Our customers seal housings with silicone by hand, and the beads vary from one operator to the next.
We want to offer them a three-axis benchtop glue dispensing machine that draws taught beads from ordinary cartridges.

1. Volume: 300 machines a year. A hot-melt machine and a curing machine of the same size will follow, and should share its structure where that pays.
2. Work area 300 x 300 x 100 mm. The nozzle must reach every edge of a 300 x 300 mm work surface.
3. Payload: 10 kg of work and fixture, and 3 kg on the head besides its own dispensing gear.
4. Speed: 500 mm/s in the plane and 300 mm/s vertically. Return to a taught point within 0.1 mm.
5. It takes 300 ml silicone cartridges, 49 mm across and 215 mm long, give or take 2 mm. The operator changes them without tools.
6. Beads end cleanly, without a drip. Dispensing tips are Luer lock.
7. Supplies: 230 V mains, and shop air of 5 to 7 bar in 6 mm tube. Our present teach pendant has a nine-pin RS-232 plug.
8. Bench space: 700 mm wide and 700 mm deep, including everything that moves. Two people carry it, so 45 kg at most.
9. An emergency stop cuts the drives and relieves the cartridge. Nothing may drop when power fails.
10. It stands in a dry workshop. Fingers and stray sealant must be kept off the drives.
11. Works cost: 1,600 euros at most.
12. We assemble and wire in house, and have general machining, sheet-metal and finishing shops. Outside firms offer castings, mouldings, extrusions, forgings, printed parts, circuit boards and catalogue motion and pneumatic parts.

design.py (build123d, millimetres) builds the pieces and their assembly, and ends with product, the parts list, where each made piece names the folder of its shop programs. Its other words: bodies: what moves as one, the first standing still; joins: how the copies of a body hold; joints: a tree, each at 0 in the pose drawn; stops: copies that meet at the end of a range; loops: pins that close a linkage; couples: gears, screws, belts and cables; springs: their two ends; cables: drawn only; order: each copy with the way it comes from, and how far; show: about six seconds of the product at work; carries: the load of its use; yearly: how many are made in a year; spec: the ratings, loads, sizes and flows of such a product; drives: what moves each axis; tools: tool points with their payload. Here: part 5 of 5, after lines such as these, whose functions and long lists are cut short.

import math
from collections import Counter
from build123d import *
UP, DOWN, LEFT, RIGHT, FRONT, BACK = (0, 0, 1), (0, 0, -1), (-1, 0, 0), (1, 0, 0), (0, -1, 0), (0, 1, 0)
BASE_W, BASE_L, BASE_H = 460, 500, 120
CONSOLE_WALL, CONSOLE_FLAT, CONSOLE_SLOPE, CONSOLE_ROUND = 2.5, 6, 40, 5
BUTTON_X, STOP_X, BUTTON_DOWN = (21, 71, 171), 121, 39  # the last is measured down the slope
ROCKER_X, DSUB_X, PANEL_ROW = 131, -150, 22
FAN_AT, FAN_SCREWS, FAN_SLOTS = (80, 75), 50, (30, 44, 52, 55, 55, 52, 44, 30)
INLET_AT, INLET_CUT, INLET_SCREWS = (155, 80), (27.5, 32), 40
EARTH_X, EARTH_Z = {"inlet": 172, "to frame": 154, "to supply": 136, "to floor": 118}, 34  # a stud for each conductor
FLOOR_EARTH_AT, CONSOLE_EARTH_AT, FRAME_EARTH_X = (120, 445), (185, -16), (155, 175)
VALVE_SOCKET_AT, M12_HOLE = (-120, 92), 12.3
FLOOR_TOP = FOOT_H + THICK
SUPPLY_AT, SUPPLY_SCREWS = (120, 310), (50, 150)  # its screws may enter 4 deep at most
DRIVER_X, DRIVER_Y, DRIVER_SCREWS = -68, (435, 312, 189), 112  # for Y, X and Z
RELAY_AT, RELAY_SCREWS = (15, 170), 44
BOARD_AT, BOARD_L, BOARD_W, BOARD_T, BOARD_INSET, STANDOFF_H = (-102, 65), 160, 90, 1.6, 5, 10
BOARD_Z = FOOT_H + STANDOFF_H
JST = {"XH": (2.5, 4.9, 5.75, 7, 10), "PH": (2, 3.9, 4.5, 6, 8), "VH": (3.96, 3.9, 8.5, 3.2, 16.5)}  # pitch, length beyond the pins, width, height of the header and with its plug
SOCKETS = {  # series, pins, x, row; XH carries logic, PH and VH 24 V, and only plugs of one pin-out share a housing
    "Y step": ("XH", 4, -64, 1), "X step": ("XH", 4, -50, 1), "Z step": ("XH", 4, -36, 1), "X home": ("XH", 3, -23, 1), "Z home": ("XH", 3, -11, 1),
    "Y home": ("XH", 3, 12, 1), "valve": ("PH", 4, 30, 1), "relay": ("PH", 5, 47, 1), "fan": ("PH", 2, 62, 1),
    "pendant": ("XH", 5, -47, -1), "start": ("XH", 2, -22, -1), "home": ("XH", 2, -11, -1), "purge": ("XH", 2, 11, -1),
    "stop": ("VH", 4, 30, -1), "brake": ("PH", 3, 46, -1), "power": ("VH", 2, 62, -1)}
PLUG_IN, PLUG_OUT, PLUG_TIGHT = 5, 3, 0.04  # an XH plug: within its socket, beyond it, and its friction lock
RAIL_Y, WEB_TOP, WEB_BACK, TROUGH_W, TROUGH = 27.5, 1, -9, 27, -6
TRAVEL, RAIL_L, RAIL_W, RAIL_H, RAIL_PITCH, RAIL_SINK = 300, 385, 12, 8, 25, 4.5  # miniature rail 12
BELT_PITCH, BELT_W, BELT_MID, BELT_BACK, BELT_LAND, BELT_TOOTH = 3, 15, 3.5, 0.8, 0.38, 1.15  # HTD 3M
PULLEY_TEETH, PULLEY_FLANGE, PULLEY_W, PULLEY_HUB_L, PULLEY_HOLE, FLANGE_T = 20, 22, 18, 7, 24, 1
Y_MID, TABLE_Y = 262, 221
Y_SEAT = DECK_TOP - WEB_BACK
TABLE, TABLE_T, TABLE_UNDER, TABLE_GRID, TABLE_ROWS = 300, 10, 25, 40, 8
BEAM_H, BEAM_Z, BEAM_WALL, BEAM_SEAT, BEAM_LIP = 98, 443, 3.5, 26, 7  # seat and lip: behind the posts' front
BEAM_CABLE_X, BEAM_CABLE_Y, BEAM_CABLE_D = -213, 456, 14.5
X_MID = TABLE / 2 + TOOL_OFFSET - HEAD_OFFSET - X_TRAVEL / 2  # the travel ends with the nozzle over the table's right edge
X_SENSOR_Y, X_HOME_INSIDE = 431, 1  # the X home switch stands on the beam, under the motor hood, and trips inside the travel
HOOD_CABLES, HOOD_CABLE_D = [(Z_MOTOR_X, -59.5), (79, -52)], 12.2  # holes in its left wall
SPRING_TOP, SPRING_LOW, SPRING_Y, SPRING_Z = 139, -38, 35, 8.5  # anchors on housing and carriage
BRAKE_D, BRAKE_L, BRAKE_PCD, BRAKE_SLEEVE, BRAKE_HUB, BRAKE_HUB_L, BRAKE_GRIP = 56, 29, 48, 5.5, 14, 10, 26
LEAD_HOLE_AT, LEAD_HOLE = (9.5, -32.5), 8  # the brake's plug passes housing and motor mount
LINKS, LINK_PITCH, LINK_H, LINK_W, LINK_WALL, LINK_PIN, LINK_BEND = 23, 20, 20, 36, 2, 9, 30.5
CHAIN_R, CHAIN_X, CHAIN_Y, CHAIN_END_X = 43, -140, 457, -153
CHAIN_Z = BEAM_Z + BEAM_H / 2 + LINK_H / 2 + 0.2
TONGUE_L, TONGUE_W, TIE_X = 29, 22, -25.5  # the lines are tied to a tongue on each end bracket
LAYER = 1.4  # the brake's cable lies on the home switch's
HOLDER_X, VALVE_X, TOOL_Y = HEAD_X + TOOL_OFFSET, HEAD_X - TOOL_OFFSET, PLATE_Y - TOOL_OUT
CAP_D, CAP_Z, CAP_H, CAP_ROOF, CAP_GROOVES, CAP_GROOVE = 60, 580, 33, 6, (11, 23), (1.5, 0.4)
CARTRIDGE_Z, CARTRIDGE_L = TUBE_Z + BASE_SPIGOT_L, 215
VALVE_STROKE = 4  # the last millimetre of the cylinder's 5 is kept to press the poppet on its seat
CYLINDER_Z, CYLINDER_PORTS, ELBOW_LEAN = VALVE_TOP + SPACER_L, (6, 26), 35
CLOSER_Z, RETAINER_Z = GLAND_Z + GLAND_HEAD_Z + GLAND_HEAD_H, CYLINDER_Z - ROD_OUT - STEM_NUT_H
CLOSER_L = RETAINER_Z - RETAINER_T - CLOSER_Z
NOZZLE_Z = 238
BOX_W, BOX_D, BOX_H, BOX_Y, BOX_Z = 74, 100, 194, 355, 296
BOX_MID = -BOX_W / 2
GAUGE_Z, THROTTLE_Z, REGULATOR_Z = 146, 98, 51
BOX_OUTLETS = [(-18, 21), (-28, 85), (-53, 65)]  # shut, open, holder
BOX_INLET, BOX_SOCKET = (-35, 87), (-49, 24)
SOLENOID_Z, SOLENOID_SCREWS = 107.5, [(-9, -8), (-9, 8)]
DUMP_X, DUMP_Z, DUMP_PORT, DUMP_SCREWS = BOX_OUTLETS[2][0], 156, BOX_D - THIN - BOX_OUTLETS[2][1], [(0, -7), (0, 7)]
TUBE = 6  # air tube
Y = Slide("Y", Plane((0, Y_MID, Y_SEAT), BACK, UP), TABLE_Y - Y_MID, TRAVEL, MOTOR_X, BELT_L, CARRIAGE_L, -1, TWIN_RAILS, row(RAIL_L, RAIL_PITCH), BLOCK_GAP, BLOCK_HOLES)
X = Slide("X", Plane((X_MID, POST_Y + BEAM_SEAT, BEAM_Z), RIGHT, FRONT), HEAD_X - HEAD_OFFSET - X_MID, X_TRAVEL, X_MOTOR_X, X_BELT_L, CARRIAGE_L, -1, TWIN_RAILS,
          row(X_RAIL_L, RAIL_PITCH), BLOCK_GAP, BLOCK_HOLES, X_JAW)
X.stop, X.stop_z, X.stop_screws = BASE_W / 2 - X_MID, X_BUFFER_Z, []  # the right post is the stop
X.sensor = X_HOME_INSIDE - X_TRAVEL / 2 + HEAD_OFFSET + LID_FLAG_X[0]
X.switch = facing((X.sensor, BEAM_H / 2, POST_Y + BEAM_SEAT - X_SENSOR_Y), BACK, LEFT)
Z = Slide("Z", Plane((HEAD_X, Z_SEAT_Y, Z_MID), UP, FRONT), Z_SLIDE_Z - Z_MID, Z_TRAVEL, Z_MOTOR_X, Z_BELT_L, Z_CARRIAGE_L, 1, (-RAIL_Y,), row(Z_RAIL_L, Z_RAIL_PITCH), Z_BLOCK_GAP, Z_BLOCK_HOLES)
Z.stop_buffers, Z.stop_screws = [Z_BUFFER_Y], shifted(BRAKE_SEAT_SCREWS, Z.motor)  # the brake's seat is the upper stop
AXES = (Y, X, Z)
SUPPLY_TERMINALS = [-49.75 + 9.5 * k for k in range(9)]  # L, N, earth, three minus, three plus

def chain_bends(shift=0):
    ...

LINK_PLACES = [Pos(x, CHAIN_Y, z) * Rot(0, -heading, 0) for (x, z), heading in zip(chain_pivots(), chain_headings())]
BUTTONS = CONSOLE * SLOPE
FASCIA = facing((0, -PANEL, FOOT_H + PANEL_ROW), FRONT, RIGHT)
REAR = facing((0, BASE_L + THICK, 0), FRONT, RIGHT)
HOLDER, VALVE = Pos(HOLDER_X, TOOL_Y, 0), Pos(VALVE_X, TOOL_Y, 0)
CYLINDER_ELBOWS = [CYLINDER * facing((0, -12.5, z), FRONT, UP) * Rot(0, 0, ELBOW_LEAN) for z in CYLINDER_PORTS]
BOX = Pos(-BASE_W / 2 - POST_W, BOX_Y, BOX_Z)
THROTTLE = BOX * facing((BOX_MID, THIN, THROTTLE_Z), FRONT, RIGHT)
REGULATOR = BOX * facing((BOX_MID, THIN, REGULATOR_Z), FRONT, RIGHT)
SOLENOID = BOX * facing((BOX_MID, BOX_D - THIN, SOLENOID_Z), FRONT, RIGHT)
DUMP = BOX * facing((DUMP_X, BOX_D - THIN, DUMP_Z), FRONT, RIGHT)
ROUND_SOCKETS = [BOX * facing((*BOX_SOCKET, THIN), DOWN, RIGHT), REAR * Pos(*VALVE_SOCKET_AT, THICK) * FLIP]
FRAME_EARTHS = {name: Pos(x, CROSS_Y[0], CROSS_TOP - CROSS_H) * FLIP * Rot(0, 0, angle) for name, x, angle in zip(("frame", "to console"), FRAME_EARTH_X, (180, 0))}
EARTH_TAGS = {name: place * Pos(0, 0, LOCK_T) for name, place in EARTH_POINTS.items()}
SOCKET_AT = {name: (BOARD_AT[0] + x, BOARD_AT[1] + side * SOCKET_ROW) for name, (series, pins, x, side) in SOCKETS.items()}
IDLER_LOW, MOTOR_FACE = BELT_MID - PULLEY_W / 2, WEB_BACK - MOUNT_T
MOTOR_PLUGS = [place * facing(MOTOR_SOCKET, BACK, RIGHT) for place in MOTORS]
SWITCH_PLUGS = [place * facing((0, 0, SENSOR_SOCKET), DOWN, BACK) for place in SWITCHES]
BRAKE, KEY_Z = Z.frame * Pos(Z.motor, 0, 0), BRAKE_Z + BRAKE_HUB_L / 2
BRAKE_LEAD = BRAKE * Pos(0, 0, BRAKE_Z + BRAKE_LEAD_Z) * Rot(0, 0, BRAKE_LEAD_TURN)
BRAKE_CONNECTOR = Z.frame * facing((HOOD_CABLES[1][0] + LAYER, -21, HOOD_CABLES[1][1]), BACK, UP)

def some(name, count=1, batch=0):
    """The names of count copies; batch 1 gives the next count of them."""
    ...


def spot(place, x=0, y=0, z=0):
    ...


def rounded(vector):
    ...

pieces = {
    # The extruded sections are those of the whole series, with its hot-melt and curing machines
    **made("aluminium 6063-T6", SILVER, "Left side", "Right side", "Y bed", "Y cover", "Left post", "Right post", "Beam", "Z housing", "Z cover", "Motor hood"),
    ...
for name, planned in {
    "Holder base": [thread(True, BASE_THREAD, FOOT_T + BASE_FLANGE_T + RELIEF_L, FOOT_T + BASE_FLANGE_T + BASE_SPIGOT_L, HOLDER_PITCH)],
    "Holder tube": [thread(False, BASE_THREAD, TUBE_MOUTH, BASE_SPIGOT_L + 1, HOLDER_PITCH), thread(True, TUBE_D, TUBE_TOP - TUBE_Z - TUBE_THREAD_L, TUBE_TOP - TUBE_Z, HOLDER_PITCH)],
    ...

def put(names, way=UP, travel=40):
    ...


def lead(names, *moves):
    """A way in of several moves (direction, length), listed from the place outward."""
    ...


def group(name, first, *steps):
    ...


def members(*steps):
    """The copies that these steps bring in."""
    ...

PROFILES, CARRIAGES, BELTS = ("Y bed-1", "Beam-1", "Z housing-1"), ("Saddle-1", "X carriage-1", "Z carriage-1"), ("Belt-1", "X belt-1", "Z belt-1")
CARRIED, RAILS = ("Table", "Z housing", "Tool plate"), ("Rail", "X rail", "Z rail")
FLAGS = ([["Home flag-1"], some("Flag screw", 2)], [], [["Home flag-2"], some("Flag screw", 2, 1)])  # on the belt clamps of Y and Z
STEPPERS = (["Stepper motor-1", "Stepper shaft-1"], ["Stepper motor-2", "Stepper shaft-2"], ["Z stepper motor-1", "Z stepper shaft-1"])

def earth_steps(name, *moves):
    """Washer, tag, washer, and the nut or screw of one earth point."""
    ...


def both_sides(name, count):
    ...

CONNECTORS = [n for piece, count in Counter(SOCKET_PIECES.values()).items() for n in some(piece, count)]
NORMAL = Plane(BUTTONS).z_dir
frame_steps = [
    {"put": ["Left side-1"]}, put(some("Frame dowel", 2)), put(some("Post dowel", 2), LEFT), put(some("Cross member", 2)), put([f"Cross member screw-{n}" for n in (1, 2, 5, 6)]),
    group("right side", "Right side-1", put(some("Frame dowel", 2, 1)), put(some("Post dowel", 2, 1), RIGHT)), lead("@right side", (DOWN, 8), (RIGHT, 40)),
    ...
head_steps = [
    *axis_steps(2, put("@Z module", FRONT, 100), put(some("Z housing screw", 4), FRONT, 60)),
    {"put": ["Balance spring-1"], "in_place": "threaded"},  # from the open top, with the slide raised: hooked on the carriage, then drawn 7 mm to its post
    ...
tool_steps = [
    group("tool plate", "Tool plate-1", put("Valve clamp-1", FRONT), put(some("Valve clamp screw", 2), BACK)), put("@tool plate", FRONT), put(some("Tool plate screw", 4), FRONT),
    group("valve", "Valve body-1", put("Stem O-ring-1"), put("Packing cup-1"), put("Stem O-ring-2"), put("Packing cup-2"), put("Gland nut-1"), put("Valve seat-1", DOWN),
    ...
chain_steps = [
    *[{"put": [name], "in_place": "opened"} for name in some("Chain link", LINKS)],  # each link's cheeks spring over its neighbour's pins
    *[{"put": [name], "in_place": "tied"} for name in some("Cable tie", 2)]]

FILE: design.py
air_steps = [
    group("air box", "Air box-1", *[lead(some("Lid nut", 2, k), (RIGHT, 10), (way, 20), (LEFT, 40)) for k, way in enumerate((UP, DOWN))],
          lead("Valve lead socket-1", (UP, 25), (LEFT, 60)), put("Socket nut-1", DOWN),
          put(some("Bulkhead union", 3)), *[lead(name, (DOWN, 20), (LEFT, 80)) for name in some("Bulkhead nut", 3)], put(some("Plug-in union", 2)),
          group("regulator", ["Regulator-1", "Regulator knob-1"], put("Twin elbow-1", DOWN), put("Twin elbow-2")),
          lead("@regulator", (BACK, 34), (LEFT, 80)), put("Regulator nut-1", FRONT), lead("Air inlet-1", (UP, 32), (LEFT, 60)), put("Bulkhead nut-4", DOWN),
          lead(["Suck-back throttle-1", "Suck-back knob-1"], (BACK, 22), (LEFT, 60)), put("Throttle nut-1", FRONT),
          put(["Gauge-1", "Gauge dial-1", "Gauge pointer-1"], FRONT), lead("Gauge ring nut-1", (BACK, 35), (LEFT, 70)), lead("Gauge fitting-1", (BACK, 12), (LEFT, 60)),
          group("solenoid", ["Solenoid valve-1", "Solenoid coil-1"], put(some("Port elbow", 2), RIGHT), put(["Port elbow-3"] + some("Silencer", 2), LEFT)),
          put("@solenoid", LEFT, 80), put(some("Solenoid screw", 2), BACK), lead(some("Solenoid nut", 2), (FRONT, 16), (LEFT, 50)),
          put("Dump valve-1", LEFT), put(some("Dump valve screw", 2), BACK)),
    put("@air box", LEFT), put(some("Air box screw", 3), LEFT, 90), put("Air box lid-1", LEFT), put(some("Lid screw", 4), LEFT), put("Valve lead plug-1", DOWN)]
electric_steps = [
    group("console", "Console-1", put("Earth stud-6", DOWN), *earth_steps("console", (UP, 15), (BACK, 40)),
          put(some("Push button", 3), NORMAL), put(some("Push button nut", 3), -NORMAL),
          put(["Emergency stop body-1", "Emergency stop head-1"], NORMAL), put("Stop ring nut-1", -NORMAL), put(["Mains switch-1", "Mains switch rocker-1"], FRONT),
          put(["Pendant socket-1", "Pendant socket insert-1"], BACK), put(some("Jack post", 2), FRONT), *both_sides("Console cap", 1), *both_sides("Console screw", 3)),
    put(some("Console slot nut", 4), FRONT), put("@console", FRONT), *both_sides("Console cap screw", 2),
    group("rear panel", "Rear panel-1", put(some("Inlet nut", 2) + some("Deck panel nut", 4), FRONT), put(some("Earth stud", 4), BACK), put("Mains inlet-1", BACK), put(some("Inlet screw", 2), BACK),
          put(["Fan frame-1", "Fan rotor-1"], FRONT), put(some("Fan nut", 2), LEFT, 15), put(some("Fan nut", 2, 1), RIGHT, 15), put(some("Fan screw", 4), BACK),
          *[step for name in EARTH_X for step in earth_steps(name, (FRONT, 40))], put("Valve lead socket-2", FRONT), put("Socket nut-2", BACK)),
    put("@rear panel", BACK), put(some("Rear panel screw", 4) + ["Valve lead plug-2"], BACK), *[step for name in FRAME_EARTHS for step in earth_steps(name, (DOWN, 110))],
    group("floor", "Floor-1", put(some("Floor nut", 8) + some("Standoff", 6) + ["Earth stud-5"], DOWN), put("Power supply-1"), put(some("Supply screw", 4), DOWN),
          put(some("Stepper driver", 3) + ["Stop relay-1"]), put(some("Driver screw", 8)),
          group("board", "Controller board-1", put(CONNECTORS)), put("@board"), put(some("Board screw", 6))),
    put("@floor", DOWN, 60), put(some("Floor screw", 8) + some("Rubber foot", 4), DOWN), put(some("Foot screw", 4), DOWN),
    # The machine stands on its feet, and every lead is connected from above, through the openings of the two deck panels
    *earth_steps("floor", (UP, 130)), put(some("Deck panel", 2), BACK, BASE_L + 10), put(some("Deck panel screw", 4), BACK), put("Table-1"), put(some("Table screw", 4)),
    put("Beam back cover-1", BACK), put(some("Beam back screw", 8), BACK)]


# Bodies and joints
# Buttons, rocker, gauge pointer, fan rotor and cartridge piston move within their bought units, and have no joints here
# The holder's cap is unscrewed by hand to load a cartridge, and leaves its O-ring while five turns of thread still hold it; it has no joint here

CARRIERS, MOVERS = ("frame", "frame", "head"), ("table", "head", "tool slide")
LINK_BODIES = [f"chain link {k + 1}" for k in range(LINKS)]
LINK_HINGES = [f"chain pivot {k + 1}" for k in range(LINKS)]


def riders(k):
    """What rides on the rails of one axis."""
    a = AXES[k]
    return ([CARRIAGES[k]] + some(f"{RAILS[k]} block", len(a.blocks)) + some(f"{a.name} block screw", len(a.block_screws)) + some(f"{a.name} clamp screw", 2)
            + some("Belt clamp", 1, k) + some("Belt keeper", 1, k) + some("Keeper screw", 2, k) + sum(FLAGS[k], []) + some(f"{CARRIED[k]} dowel", 2))


bodies = {"frame": ["Left side-1"], "table": riders(0) + ["Table-1"] + some("Table screw", 4), "valve stem": ["Valve stem-1", "Poppet-1", "Spring retainer-1", "Stem nut-1", "Air cylinder rod-1"]}
joints, couples, drives = [], [], []
for k, a in enumerate(AXES):
    bodies[f"{a.name} pulley"] = some("Pulley", 1, k) + STEPPERS[k][1:] + some("Pulley set screw", 2, k) + ["Brake key-1", "Brake disc-1"] * (a is Z)
    bodies[f"{a.name} idler"] = some("Idler", 1, k) + some("Bearing outer ring", 2, k)
    joints.append({"name": a.name, "type": "slide", "on": CARRIERS[k], "moves": MOVERS[k], "at": rounded(spot(a.moving, 0, -RAIL_Y, RAIL_H)), "axis": rounded(a.plane.x_dir),
                   "range": [-a.travel / 2 - a.at, a.travel / 2 - a.at]})
    for wheel, x in (("pulley", a.motor), ("idler", a.idler)):
        joints.append({"name": f"{a.name} {wheel}", "type": "hinge", "on": CARRIERS[k], "moves": f"{a.name} {wheel}", "at": rounded(spot(a.frame, x, 0, BELT_MID)), "axis": rounded(a.plane.z_dir)})
    couples += [{"follows": f"{a.name} pulley", "drive": a.name, "ratio": -360 / (PULLEY_TEETH * BELT_PITCH), "between": some("Pulley", 1, k) + some("Belt clamp", 1, k), "belt": BELTS[k]},
                {"follows": f"{a.name} idler", "drive": f"{a.name} pulley", "between": some("Idler", 1, k) + some("Pulley", 1, k), "belt": BELTS[k]}]
    # 1.2 N m of holding torque on the 9.55 mm pitch radius is 125 N; half of it is counted on at speed
    drives.append({"joint": a.name, "by": STEPPERS[k], "rated": 60, "peak": 125, "speed": 300 if a is Z else 500, "brake": a is Z})
for name, names in (("tool slide", riders(2) + ["Anchor post-2"] + members(*tool_steps)), ("head", riders(1) + ["Cable tie-2"] + members(*head_steps))):
    bodies[name] = [n for n in names if not any(n in taken for taken in bodies.values())]
joints.append({"name": "valve", "type": "slide", "on": "tool slide", "moves": "valve stem", "at": [VALVE_X, TOOL_Y, CYLINDER_Z], "axis": DOWN, "range": [0, VALVE_STROKE]})
drives.append({"joint": "valve", "by": ["Air cylinder-1", "Air cylinder rod-1"], "rated": 42, "peak": 56, "speed": 100})  # 12 mm bore at 5 bar, pulling and pushing
for name, place, unit, turns in (("pressure", REGULATOR, ["Regulator knob-1", "Regulator-1"], (-6, 0)), ("suck-back", THROTTLE, ["Suck-back knob-1", "Suck-back throttle-1"], (-4, 4))):
    bodies[f"{name} knob"] = unit[:1]
    joints.append({"name": name, "type": "hinge", "on": "frame", "moves": f"{name} knob", "at": rounded(place.position), "axis": FRONT, "range": [360 * n for n in turns], "holds_by": unit})
for k, (place, bend) in enumerate(zip(LINK_PLACES, chain_bends())):
    bodies[LINK_BODIES[k]] = some("Chain link", 1, k)
    joints.append({"name": LINK_HINGES[k], "type": "hinge", "on": LINK_BODIES[k - 1] if k else "frame", "moves": LINK_BODIES[k], "at": rounded(place.position), "axis": FRONT,
                   "range": [round(-bend - 0.2, 2), round(LINK_BEND - bend, 2)], "limp": True})


# Cables and tubes


def waypoints(corners, radius, body="frame"):
    """Points and directions along straight runs that are joined by arcs; a name among the corners sets the body from there on."""
    points, owners = [], []
    for corner in corners:
        if isinstance(corner, str):
            body = corner
        else:
            points.append(Vector(corner))
            owners.append(body)
    runs = [b - a for a, b in zip(points, points[1:])]
    wanted = [0] + [radius * math.tan(math.radians(a.get_angle(b)) / 2) for a, b in zip(runs, runs[1:])] + [0]
    room = [min(1, run.length / max(a + b, 0.01)) for run, a, b in zip(runs, wanted, wanted[1:])]
    taken = [0] + [t * min(a, b) for t, a, b in zip(wanted[1:], room, room[1:])] + [0]
    through = []
    for k, run in enumerate(runs):
        way = run.normalized()
        ends = [(owners[k], points[k] + way * taken[k]), (owners[k + 1], points[k + 1] - way * taken[k + 1])]
        if (ends[1][1] - ends[0][1]).length < 1:
            ends.pop(0 if k else 1)
        through += [[owner, rounded(point), rounded(way)] for owner, point in ends]
    return through


def cable(d, finish, *corners, radius=None):
    return {"d": d, "finish": finish, "through": waypoints(corners, radius or 4 * d)}


def chained(d, finish, lane, before, after, radius=None, layer=0):
    """A line that runs through the drag chain, lane beside its middle and layer toward the inside of its bend."""
    y = CHAIN_Y + lane
    inside = [[body, rounded(spot(place, LINK_PITCH / 2, lane, layer)), rounded(Plane(place).x_dir)] for body, place in zip(LINK_BODIES, LINK_PLACES)]
    return {"d": d, "finish": finish, "through": waypoints([*before, (CHAIN_X - TONGUE_L, y, CHAIN_Z + layer)], radius or 4 * d) + inside
            + waypoints([(CHAIN_END_X - TONGUE_L, y, CHAIN_TOP - layer), *after], radius or 4 * d, "head")}

def socket(name, z):
    """Down from height z into a plug on the board."""
    return (*SOCKET_AT[name], z), (*SOCKET_AT[name], BOARD_Z + BOARD_T + JST[SOCKETS[name][0]][-1])


def driver(k, terminal, lane, z, side):
    """Along a lane at height z, from the front (side -1) or the rear, down to a driver's terminal."""
    y = DRIVER_Y[k] + {"step": -28, "minus": 6, "plus": 11, "motor": 26}[terminal]
    return (lane, y + side * 40, z), (lane, y, FLOOR_TOP + 12), (DRIVER_X - 47, y, FLOOR_TOP + 12)


def supply(k, out=25):
    """Out of a terminal of the power supply."""
    x, y, z = SUPPLY_AT[0] + SUPPLY_TERMINALS[k], SUPPLY_AT[1] - 102.3, FLOOR_TOP + 18.5
    return (x, y, z), (x, y - out, z)


def earth(tag):
    """Out of an earth tag's barrel."""
    return spot(EARTH_TAGS[tag], 0, 14, 2.5), spot(EARTH_TAGS[tag], 0, 26, 2.5)


def in_box(*corners):
    return cable(TUBE, AIR, *[spot(BOX, *corner) for corner in corners], radius=3 * TUBE)


AIR, JACKET, LOOSE = "#e9e9e4 plastic", "black rubber", 200  # LOOSE: the radius of lines that hang free
CHAIN_TOP = CHAIN_Z + 2 * CHAIN_R
LANES = {"holder": -10.8, "shut": -4.6, "open": 1.6, "motor": 7.4, "home": 11.8}
LANE_Y = {name: CHAIN_Y + lane for name, lane in LANES.items()}

# Rails
#   230 V, 1.2 A: inlet with a T4 A fuse > two-pole rocker > power supply.
#   Earth: inlet > a stud of its own on the rear panel; three more studs there > power supply, floor, and front cross member > console.
#   Deck and sides lie bare on the cross members, and the deck panels bare on the rear panel.
#   24 V, 8.8 A: power supply > controller board (1 A), and > stop relay (30 A) > the three drivers (2 A each), in 1.5 mm2.
#   24 V behind the stop button's first contact, 0.65 A: the relay's coil, the Z brake and both solenoid valves, each switched by a transistor.
#   After a stop a timer on the board holds the relay's coil, and nothing else, for another 0.2 s, in which the motors brake table and head.
#   The second contact tells the controller to brake, and 0.2 s later, by a timer of its own, shuts the buffer that passes the step pulses and the relay's and brake's signals.
#   After a stop the relay stays off until the home button is pressed; its contact is read back, and a welded one bars the start.
#   5 V, 0.5 A and 3.3 V, 0.1 A: made on the board for drivers' inputs, home switches, pendant and logic.
# Plugs on the board: a lead fits no header of another pin-out
#   Logic, JST XH: buttons 2 pins, home switches 3, drivers 4, pendant 5. 24 V, JST PH: fan 2, brake 3, valves 4, relay 5; JST VH: supply 2, stop button 4.
# Loads and inputs
#   Y, X and Z motors, 2.8 A: a 4.2 A driver each, 4 x 0.34 mm2 to a plug on the motor; X and Z up the left post, Z on through the drag chain. No encoders.
#   Z brake, 0.38 A: output "brake" > drag chain > plug in the motor hood. It is freed only while the drivers have power.
#   Home switches: three cores each from their plugs to the "home" plugs, X and Z beside their motors' cables. Drivers: three cores and a screen each from the "step" plugs.
#   Start, home and purge buttons, pendant socket, fan and relay: one cable each to the plug of that name; the stop button has one for each contact.
#   Solenoid valve, 3 W, and dump valve, 2 W: outputs "valve" > rear socket > black lead > air box. Without current the dump valve vents the holder.
cables = [
    *[cable(2.5, colour, spot(REAR, INLET_AT[0] + i * 7, INLET_AT[1] + 3, 32), (INLET_AT[0] + i * 7, 90, INLET_AT[1] + 3), spot(FASCIA, ROCKER_X + 5, i * 5.5, -60), spot(FASCIA, ROCKER_X + 5, i * 5.5, -26))
      for i, colour in ((1, "brown plastic"), (-1, "blue plastic"))],
    *[cable(2.5, colour, *supply(k, 70), spot(FASCIA, ROCKER_X - 5, i * 5.5, -60), spot(FASCIA, ROCKER_X - 5, i * 5.5, -26)) for k, i, colour in ((0, 1, "brown plastic"), (1, -1, "blue plastic"))],
    cable(2.5, "green plastic", spot(REAR, INLET_AT[0], INLET_AT[1] + 7, 32), spot(REAR, INLET_AT[0], INLET_AT[1] + 7, 50), spot(EARTH_TAGS["inlet"], 0, 26, 48), *earth("inlet")[::-1]),
    cable(2.5, "green plastic", *supply(2, 18), (*supply(2, 18)[1][:2], 60), (EARTH_X["to supply"], 430, 60), *earth("to supply")[::-1]),
    cable(2.5, "green plastic", *earth("to floor"), (EARTH_X["to floor"], 455, 60), spot(EARTH_TAGS["floor"], 0, 26, 40), *earth("floor")[::-1]),
    cable(2.5, "green plastic", *earth("to frame"), (EARTH_X["to frame"], 440, 60), (FRAME_EARTH_X[0], 360, 98), *earth("frame")[::-1]),
    cable(2.5, "green plastic", *earth("to console"), *earth("console")[::-1]),
    cable(2.5, "red plastic", *supply(6, 30), (*supply(6, 30)[1][:2], 72), (RELAY_AT[0] + 8, RELAY_AT[1] + 8, 72), (RELAY_AT[0] + 8, RELAY_AT[1] + 8, FLOOR_TOP + 36)),
    *[cable(2.5, "red plastic", (RELAY_AT[0] - 8, RELAY_AT[1] + 10.5 - 2.5 * k, FLOOR_TOP + 36), (RELAY_AT[0] - 8, RELAY_AT[1] + 10.5 - 2.5 * k, 66), *driver(k, "plus", -130, 66, -1)) for k in range(3)],
    *[cable(2.5, "black plastic", *supply(3 + k, 60 + 5 * k), (*supply(3 + k, 60 + 5 * k)[1][:2], 58), (-15, 148 - 5 * k, 58), *driver(k, "minus", -135, 58, -1)) for k in range(3)],
    *[cable(2, colour, *supply(k, 90), (*supply(k, 90)[1][:2], 56), *[(x + i * 1.25, y, z) for x, y, z in socket("power", 56)]) for k, i, colour in ((7, -1, "red plastic"), (5, 1, "black plastic"))],
    *[cable(3, "grey plastic", *socket(f"{a.name} step", 50)[::-1], *driver(k, "step", -150 + 5 * k, 50, -1)) for k, a in enumerate(AXES)],
    cable(3, "grey plastic", (RELAY_AT[0], RELAY_AT[1] - 10, FLOOR_TOP + 36), (RELAY_AT[0], RELAY_AT[1] - 10, 74), *socket("relay", 74)),
    cable(3, JACKET, spot(REAR, FAN_AT[0] - 20, FAN_AT[1] + 26, 27), spot(REAR, FAN_AT[0] - 20, FAN_AT[1] + 26, 70), (40, 200, 90), *socket("fan", 90)),
    cable(3, JACKET, spot(ROUND_SOCKETS[1], z=-10), (VALVE_SOCKET_AT[0], 200, VALVE_SOCKET_AT[1]), *socket("valve", VALVE_SOCKET_AT[1])),
    *[cable(3, "grey plastic", spot(BUTTONS, x, 0, -37), spot(BUTTONS, x, 0, -52), (x - 20, 15 + 4 * k, 66 + 4 * k), *socket(name, 66 + 4 * k))
      for k, (name, x) in enumerate(zip(("start", "home", "purge"), BUTTON_X))],
    *[cable(3, colour, spot(BUTTONS, STOP_X + 2 * i, 0, -37), spot(BUTTONS, STOP_X + 2 * i, 0, -52), (STOP_X - 20, 29 + 2 * i, 80 + 2 * i), *[(x - 2.5 * i, y, z) for x, y, z in socket("stop", 80 + 2 * i)])
      for i, colour in ((1, "red plastic"), (-1, "grey plastic"))],
    cable(4, "grey plastic", spot(FASCIA, DSUB_X, 0, -CONSOLE_WALL - 6), spot(FASCIA, DSUB_X, 0, -30), (DSUB_X, 0, 66), *socket("pendant", 66)),
    # Y and X axes
    cable(5, JACKET, spot(MOTOR_PLUGS[0], z=PLUG_OUT), spot(MOTOR_PLUGS[0], z=114), *driver(0, "motor", -145, 0, 1)[1:]),
    cable(3, JACKET, spot(SWITCH_PLUGS[0], z=PLUG_OUT), (0, Y_MID + Y.sensor, 100), *socket("Y home", 100)),
    cable(5, JACKET, spot(MOTOR_PLUGS[1], z=PLUG_OUT), spot(MOTOR_PLUGS[1], z=64), (-150, 444, BEAM_Z), (-245, 444, BEAM_Z), (-245, 444, 68), (-165, 444, 68), *driver(1, "motor", -165, 68, 1)),
    cable(3, JACKET, spot(SWITCH_PLUGS[1], z=PLUG_OUT), (X_MID + X.sensor, X_SENSOR_Y, BEAM_Z - 6), (-190, 449, BEAM_Z - 6), (-240, 449, BEAM_Z - 6), (-240, 449, 84), (-180, 449, 84), (-180, 150, 84), *socket("X home", 84)),
    # Z axis
    chained(5, JACKET, LANES["motor"], [*driver(2, "motor", -173, 76, 1)[::-1], (-173, 454, 76), (-245, 454, 76), (-245, 454, 425), (BEAM_CABLE_X - 1, 454, 460), (BEAM_CABLE_X - 1, 454, 514),
                                        (-180, LANE_Y["motor"], CHAIN_Z)],
            [(-204, LANE_Y["motor"], CHAIN_TOP), spot(Z.frame, Z.motor, 63, MOTOR_FACE - 39), spot(MOTOR_PLUGS[2], z=PLUG_OUT)], radius=16),
    chained(3, JACKET, LANES["home"], [*socket("Z home", 89)[::-1], (-175, 160, 89), (-175, 459, 89), (-244, 459, 89), (-244, 459, 428), (BEAM_CABLE_X, 459, 460), (BEAM_CABLE_X, 459, 510),
                                       (-180, LANE_Y["home"], CHAIN_Z - LAYER)],
            [(-210, LANE_Y["home"], CHAIN_TOP + LAYER), *[spot(Z.frame, HOOD_CABLES[1][0] - LAYER, y, HOOD_CABLES[1][1]) for y in (69, 0)], spot(SWITCH_PLUGS[2], z=15), spot(SWITCH_PLUGS[2], z=PLUG_OUT)], layer=-LAYER),
    chained(2.5, JACKET, LANES["home"], [*socket("brake", 94)[::-1], (-170, 160, 94), (-170, 456, 85), (-249, 456, 85), (-249, 458, 432), (BEAM_CABLE_X + 3.3, 457, 455), (BEAM_CABLE_X + 3.3, 457, 508),
                                         (-180, LANE_Y["home"], CHAIN_Z + LAYER)],
            [(-207, LANE_Y["home"], CHAIN_TOP - LAYER), spot(BRAKE_CONNECTOR, z=87), spot(BRAKE_CONNECTOR, z=16)], layer=LAYER),
    cable(2.5, JACKET, "head", spot(BRAKE_LEAD, BRAKE_D / 2), spot(BRAKE_LEAD, BRAKE_D / 2 + 11), spot(BRAKE, *LEAD_HOLE_AT, 6), spot(BRAKE, *LEAD_HOLE_AT, HOOD_CABLES[1][1]),
          spot(BRAKE_CONNECTOR, z=-11.5), spot(BRAKE_CONNECTOR), radius=8),
    # solenoid valve
    cable(4, JACKET, spot(ROUND_SOCKETS[0], z=26), spot(ROUND_SOCKETS[0], z=45), (-268, 345, 200), (-152, 305, 136), (-232, 235, 141), (-275, 170, 100), (-335, 190, 3), (-392, 222, 3), (-362, 330, 3), (-290, 450, 3),
          (-230, 580, 3), spot(ROUND_SOCKETS[1], z=85), spot(ROUND_SOCKETS[1], z=26), radius=LOOSE),
    cable(3, JACKET, spot(ROUND_SOCKETS[0], z=-10), spot(ROUND_SOCKETS[0], z=-22), spot(BOX, -62, 45, 24), spot(BOX, -62, 62, 48), spot(SOLENOID, -8, -55, 30), spot(SOLENOID, -8, -55, 17.7), radius=10),
    cable(2.5, JACKET, spot(ROUND_SOCKETS[0], z=-10), spot(ROUND_SOCKETS[0], z=-18), spot(BOX, -66, 26, 32), spot(BOX, -66, 30, 115), spot(DUMP, 0, -22, 58), spot(DUMP, 0, -9, 58)),
    # air: supply, then inside the box to regulator, solenoid valve, gauge, dump valve, holder, opening line, throttle and shutting line
    cable(TUBE, AIR, (-100, 640, 3), (-235, 630, 3), (-258, 585, 130), (-245, 525, 222), (-300, 490, 175), (-400, 455, 95), (-385, 410, 75), (-300, 425, 185), spot(BOX, *BOX_INLET, -45), spot(BOX, *BOX_INLET, -2), radius=LOOSE),
    in_box((-35, 76, 12.5), (-35, 62, 12.5), (-31.5, 51, 22), (-31.5, 36, 22)),
    in_box((-42.5, 36, 22), (-42.5, 73, 22), (-62, 45, 75), (-61.5, 45, SOLENOID_Z), (-61.5, 80, SOLENOID_Z)),
    in_box((-31.5, 36, 80), (-31.5, 73, 80), (BOX_MID, 73, GAUGE_Z), (BOX_MID, 42, GAUGE_Z)),
    in_box((-42.5, 36, 80), (-42.5, 65, 80), (*BOX_OUTLETS[2], 128), (*BOX_OUTLETS[2], DUMP_Z - 8)),
    in_box((*BOX_OUTLETS[2], DUMP_Z + 8), (*BOX_OUTLETS[2], BOX_H - 6)),
    in_box((-12.5, 89.5, 126), (-12.5, 89.5, 143), (*BOX_OUTLETS[1], 170), (*BOX_OUTLETS[1], BOX_H - 6)),
    in_box((-12.5, 80, THROTTLE_Z), (-12.5, 62, THROTTLE_Z), (BOX_MID, 38, THROTTLE_Z), (BOX_MID, 22, THROTTLE_Z)),
    in_box((-34, 13.5, THROTTLE_Z), (-8, 13.5, THROTTLE_Z), (-8, 18, 155), (*BOX_OUTLETS[0], 173), (*BOX_OUTLETS[0], BOX_H - 6)),
    # air: from the box through the drag chain to the holder and the valve's cylinder
    chained(TUBE, AIR, LANES["holder"], [spot(BOX, *BOX_OUTLETS[2], BOX_H + 2), spot(BOX, *BOX_OUTLETS[2], 262), (-240, 435, 585), (-190, LANE_Y["holder"], CHAIN_Z)],
            [(-215, LANE_Y["holder"], CHAIN_TOP), (-268, 350, 625), (-205, 300, 686), "tool slide", (-125, 272, 676), spot(HOLDER, z=654), spot(HOLDER, z=CAP_Z + CAP_H + 8)], LOOSE),
    chained(TUBE, AIR, LANES["shut"], [spot(BOX, *BOX_OUTLETS[0], BOX_H + 18), spot(BOX, *BOX_OUTLETS[0], 275), (-228, 425, 590), (-188, LANE_Y["shut"], CHAIN_Z)],
            [(-205, LANE_Y["shut"], CHAIN_TOP), (-258, 350, 672), (-266, 280, 545), "tool slide", spot(CYLINDER_ELBOWS[0], 70, 0, 11), spot(CYLINDER_ELBOWS[0], 8, 0, 11)], LOOSE),
    chained(TUBE, AIR, LANES["open"], [spot(BOX, *BOX_OUTLETS[1], BOX_H + 18), spot(BOX, *BOX_OUTLETS[1], 280), (-232, 458, 592), (-190, LANE_Y["open"], CHAIN_Z)],
            [(-222, LANE_Y["open"], CHAIN_TOP), (-272, 370, 668), (-256, 290, 600), "tool slide", spot(CYLINDER_ELBOWS[1], 35, 0, 11), spot(CYLINDER_ELBOWS[1], 8, 0, 11)], LOOSE),
]




def traverse(start, end, seconds, y=None):
    """Moves X, and Y between two values with it, while the drag chain rolls link by link."""
    count = round(abs(end - start) / 5)
    steps = []
    for k in range(1, count + 1):
        x = start + (end - start) * k / count
        move = {"X": x, **{name: round(bend - rest, 3) for name, bend, rest in zip(LINK_HINGES, chain_bends(x), chain_bends())}}
        if y:
            move["Y"] = y[0] + (y[1] - y[0]) * k / count
        steps.append({"move": move, "seconds": seconds / count, "steady": True})
    return steps


BEAD_X, BEAD_Y, BEAD_Z = (110, 270), (105, -15), -56
show = [
    *traverse(0, BEAD_X[0], 0.8, (0, BEAD_Y[0])), {"move": {"Z": BEAD_Z}, "seconds": 0.5}, {"move": {"valve": VALVE_STROKE}, "seconds": 0.2},
    *traverse(*BEAD_X, 1.1), {"move": {"Y": BEAD_Y[1]}, "seconds": 0.8}, *traverse(*BEAD_X[::-1], 1.1), {"move": {"Y": BEAD_Y[0]}, "seconds": 0.8},
    {"move": {"valve": 0}, "seconds": 0.2}, {"move": {"Z": 0}, "seconds": 0.5}, *traverse(BEAD_X[0], 0, 0.8, (BEAD_Y[0], 0))]

product = {
    "name": "Three-axis benchtop glue dispensing robot",
    "yearly": 300,
    "pieces": pieces,
    "bodies": bodies,
    "joins": [
        *[[name, "Floor-1", "press"] for name in some("Floor nut", 8) + some("Standoff", 6) + ["Earth stud-5"]],
        *[[name, "Rear panel-1", "press"] for name in some("Inlet nut", 2) + some("Deck panel nut", 4) + some("Earth stud", 4)],
        ["Earth stud-6", "Console-1", "press"],
        *[[name, f"{side} side-1", "press"] for k, side in enumerate(("Left", "Right")) for name in some("Frame dowel", 2, k) + some("Post dowel", 2, k)],
        *[[name, holder, "press"] for kind, holder in (*zip(CARRIED, CARRIAGES), ("Y bed", "Cross member-2")) for name in some(f"{kind} dowel", 2)],
        ["Abutment pin-1", "Z housing-1", "press"],
        *[[f"Motor plug-{k + 1}", STEPPERS[k][0], "press"] for k in range(3)],  # an XH plug holds by friction
        *[[f"Home switch plug-{n}", f"Home switch-{n}", "press"] for n in (1, 2, 3)],
        *[[name, "Chain bracket-1", "press"] for name in some("Bracket nut", 2)],
        *[[name, "Air box-1", "press"] for name in some("Lid nut", 4)],
        *[[name, f"{side} post-1", "snap"] for k, side in enumerate(("Left", "Right")) for name in some("Hole cap", 4, k)],
        *[[f"Idler pin-{n}", f"Tensioner-{n}", "press"] for n in (1, 2, 3)],
        *[[name, f"Idler-{k + 1}", "press"] for k in range(3) for name in some("Bearing outer ring", 2, k)],
        *[[name, "Controller board-1", "solder"] for name in CONNECTORS],
        *[[f"Plug-in union-{n}", f"Bulkhead union-{n}", "press"] for n in (1, 2)],  # a collet grips the stem, and lets go when pushed
        *[[name, "Feed hose-1", "clamp"] for name in some("Hose clip", 2)],
        *[["Feed hose-1", name, "press"] for name in ("Hose tail-1", "Feed elbow-1")],  # over barbs, under the clips
        ["Mains switch-1", "Console-1", "snap"],
        ["Pendant socket insert-1", "Pendant socket-1", "press"],
        ["Gauge dial-1", "Gauge-1", "glue"],
        ["Gauge pointer-1", "Gauge-1", "press"],
        ["Poppet-1", "Valve stem-1", "glue"],  # screwed on with strong thread lock
        ["Nozzle-1", "Luer adapter-1", "press"]],  # the Luer collar's thread holds it on the cone
    "joints": joints,
    "loops": [{"between": [LINK_BODIES[-1], "head"], "at": [CHAIN_END_X, CHAIN_Y, CHAIN_TOP], "axis": FRONT}],
    "couples": couples,
    "drives": drives,
    "stops": [{"joint": "valve", "at": 0, "between": ["Poppet-1", "Valve seat-1"]}],
    # Without power the brake holds the Z slide with 105 N, twice its weight with the rated load; the balance spring takes 6 to 21 N off the motor
    # Without air the closing spring holds the poppet shut with 15 N, against 8 to 14 N of sealant at 7 bar
    "springs": [{"copy": "Balance spring-1", "from": ["tool slide", rounded(spot(Z.moving, SPRING_LOW, SPRING_Y, SPRING_Z))], "to": ["head", rounded(spot(Z.frame, SPRING_TOP, SPRING_Y, SPRING_Z))]},
                {"copy": "Closing spring-1", "from": ["tool slide", rounded(spot(VALVE, z=CLOSER_Z))], "to": ["valve stem", rounded(spot(VALVE, z=CLOSER_Z + CLOSER_L))]}],
    # The nozzle covers the whole table; at home it stands left of it, where it is purged
    "tools": [{"on": "Nozzle-1", "at": [VALVE_X, TOOL_Y, NOZZLE_Z], "payload_kg": 3}, {"on": "Table-1", "at": [0, TABLE_Y, Y_SEAT + TABLE_UNDER + TABLE_T], "payload_kg": 10}],
    "carries": [{"on": ["Table-1"], "newtons": 100}],
    "cables": cables,
    "order": frame_steps + head_steps + tool_steps + chain_steps + air_steps + electric_steps,
    "show": show,
    "spec": {
        "grams": 36000,
        "volts": 230, "watts": 200,
        "loads": [{"in": "Holder tube-1", "bar": 7}],
        "flows": [{"of": "silicone sealant", "bar": 6, "in": [HOLDER_X, TOOL_Y, CARTRIDGE_Z - 5], "out": [VALVE_X, TOOL_Y, NOZZLE_Z + 3], "open": {"valve": VALVE_STROKE}, "shut": {"valve": 0}}]},
}
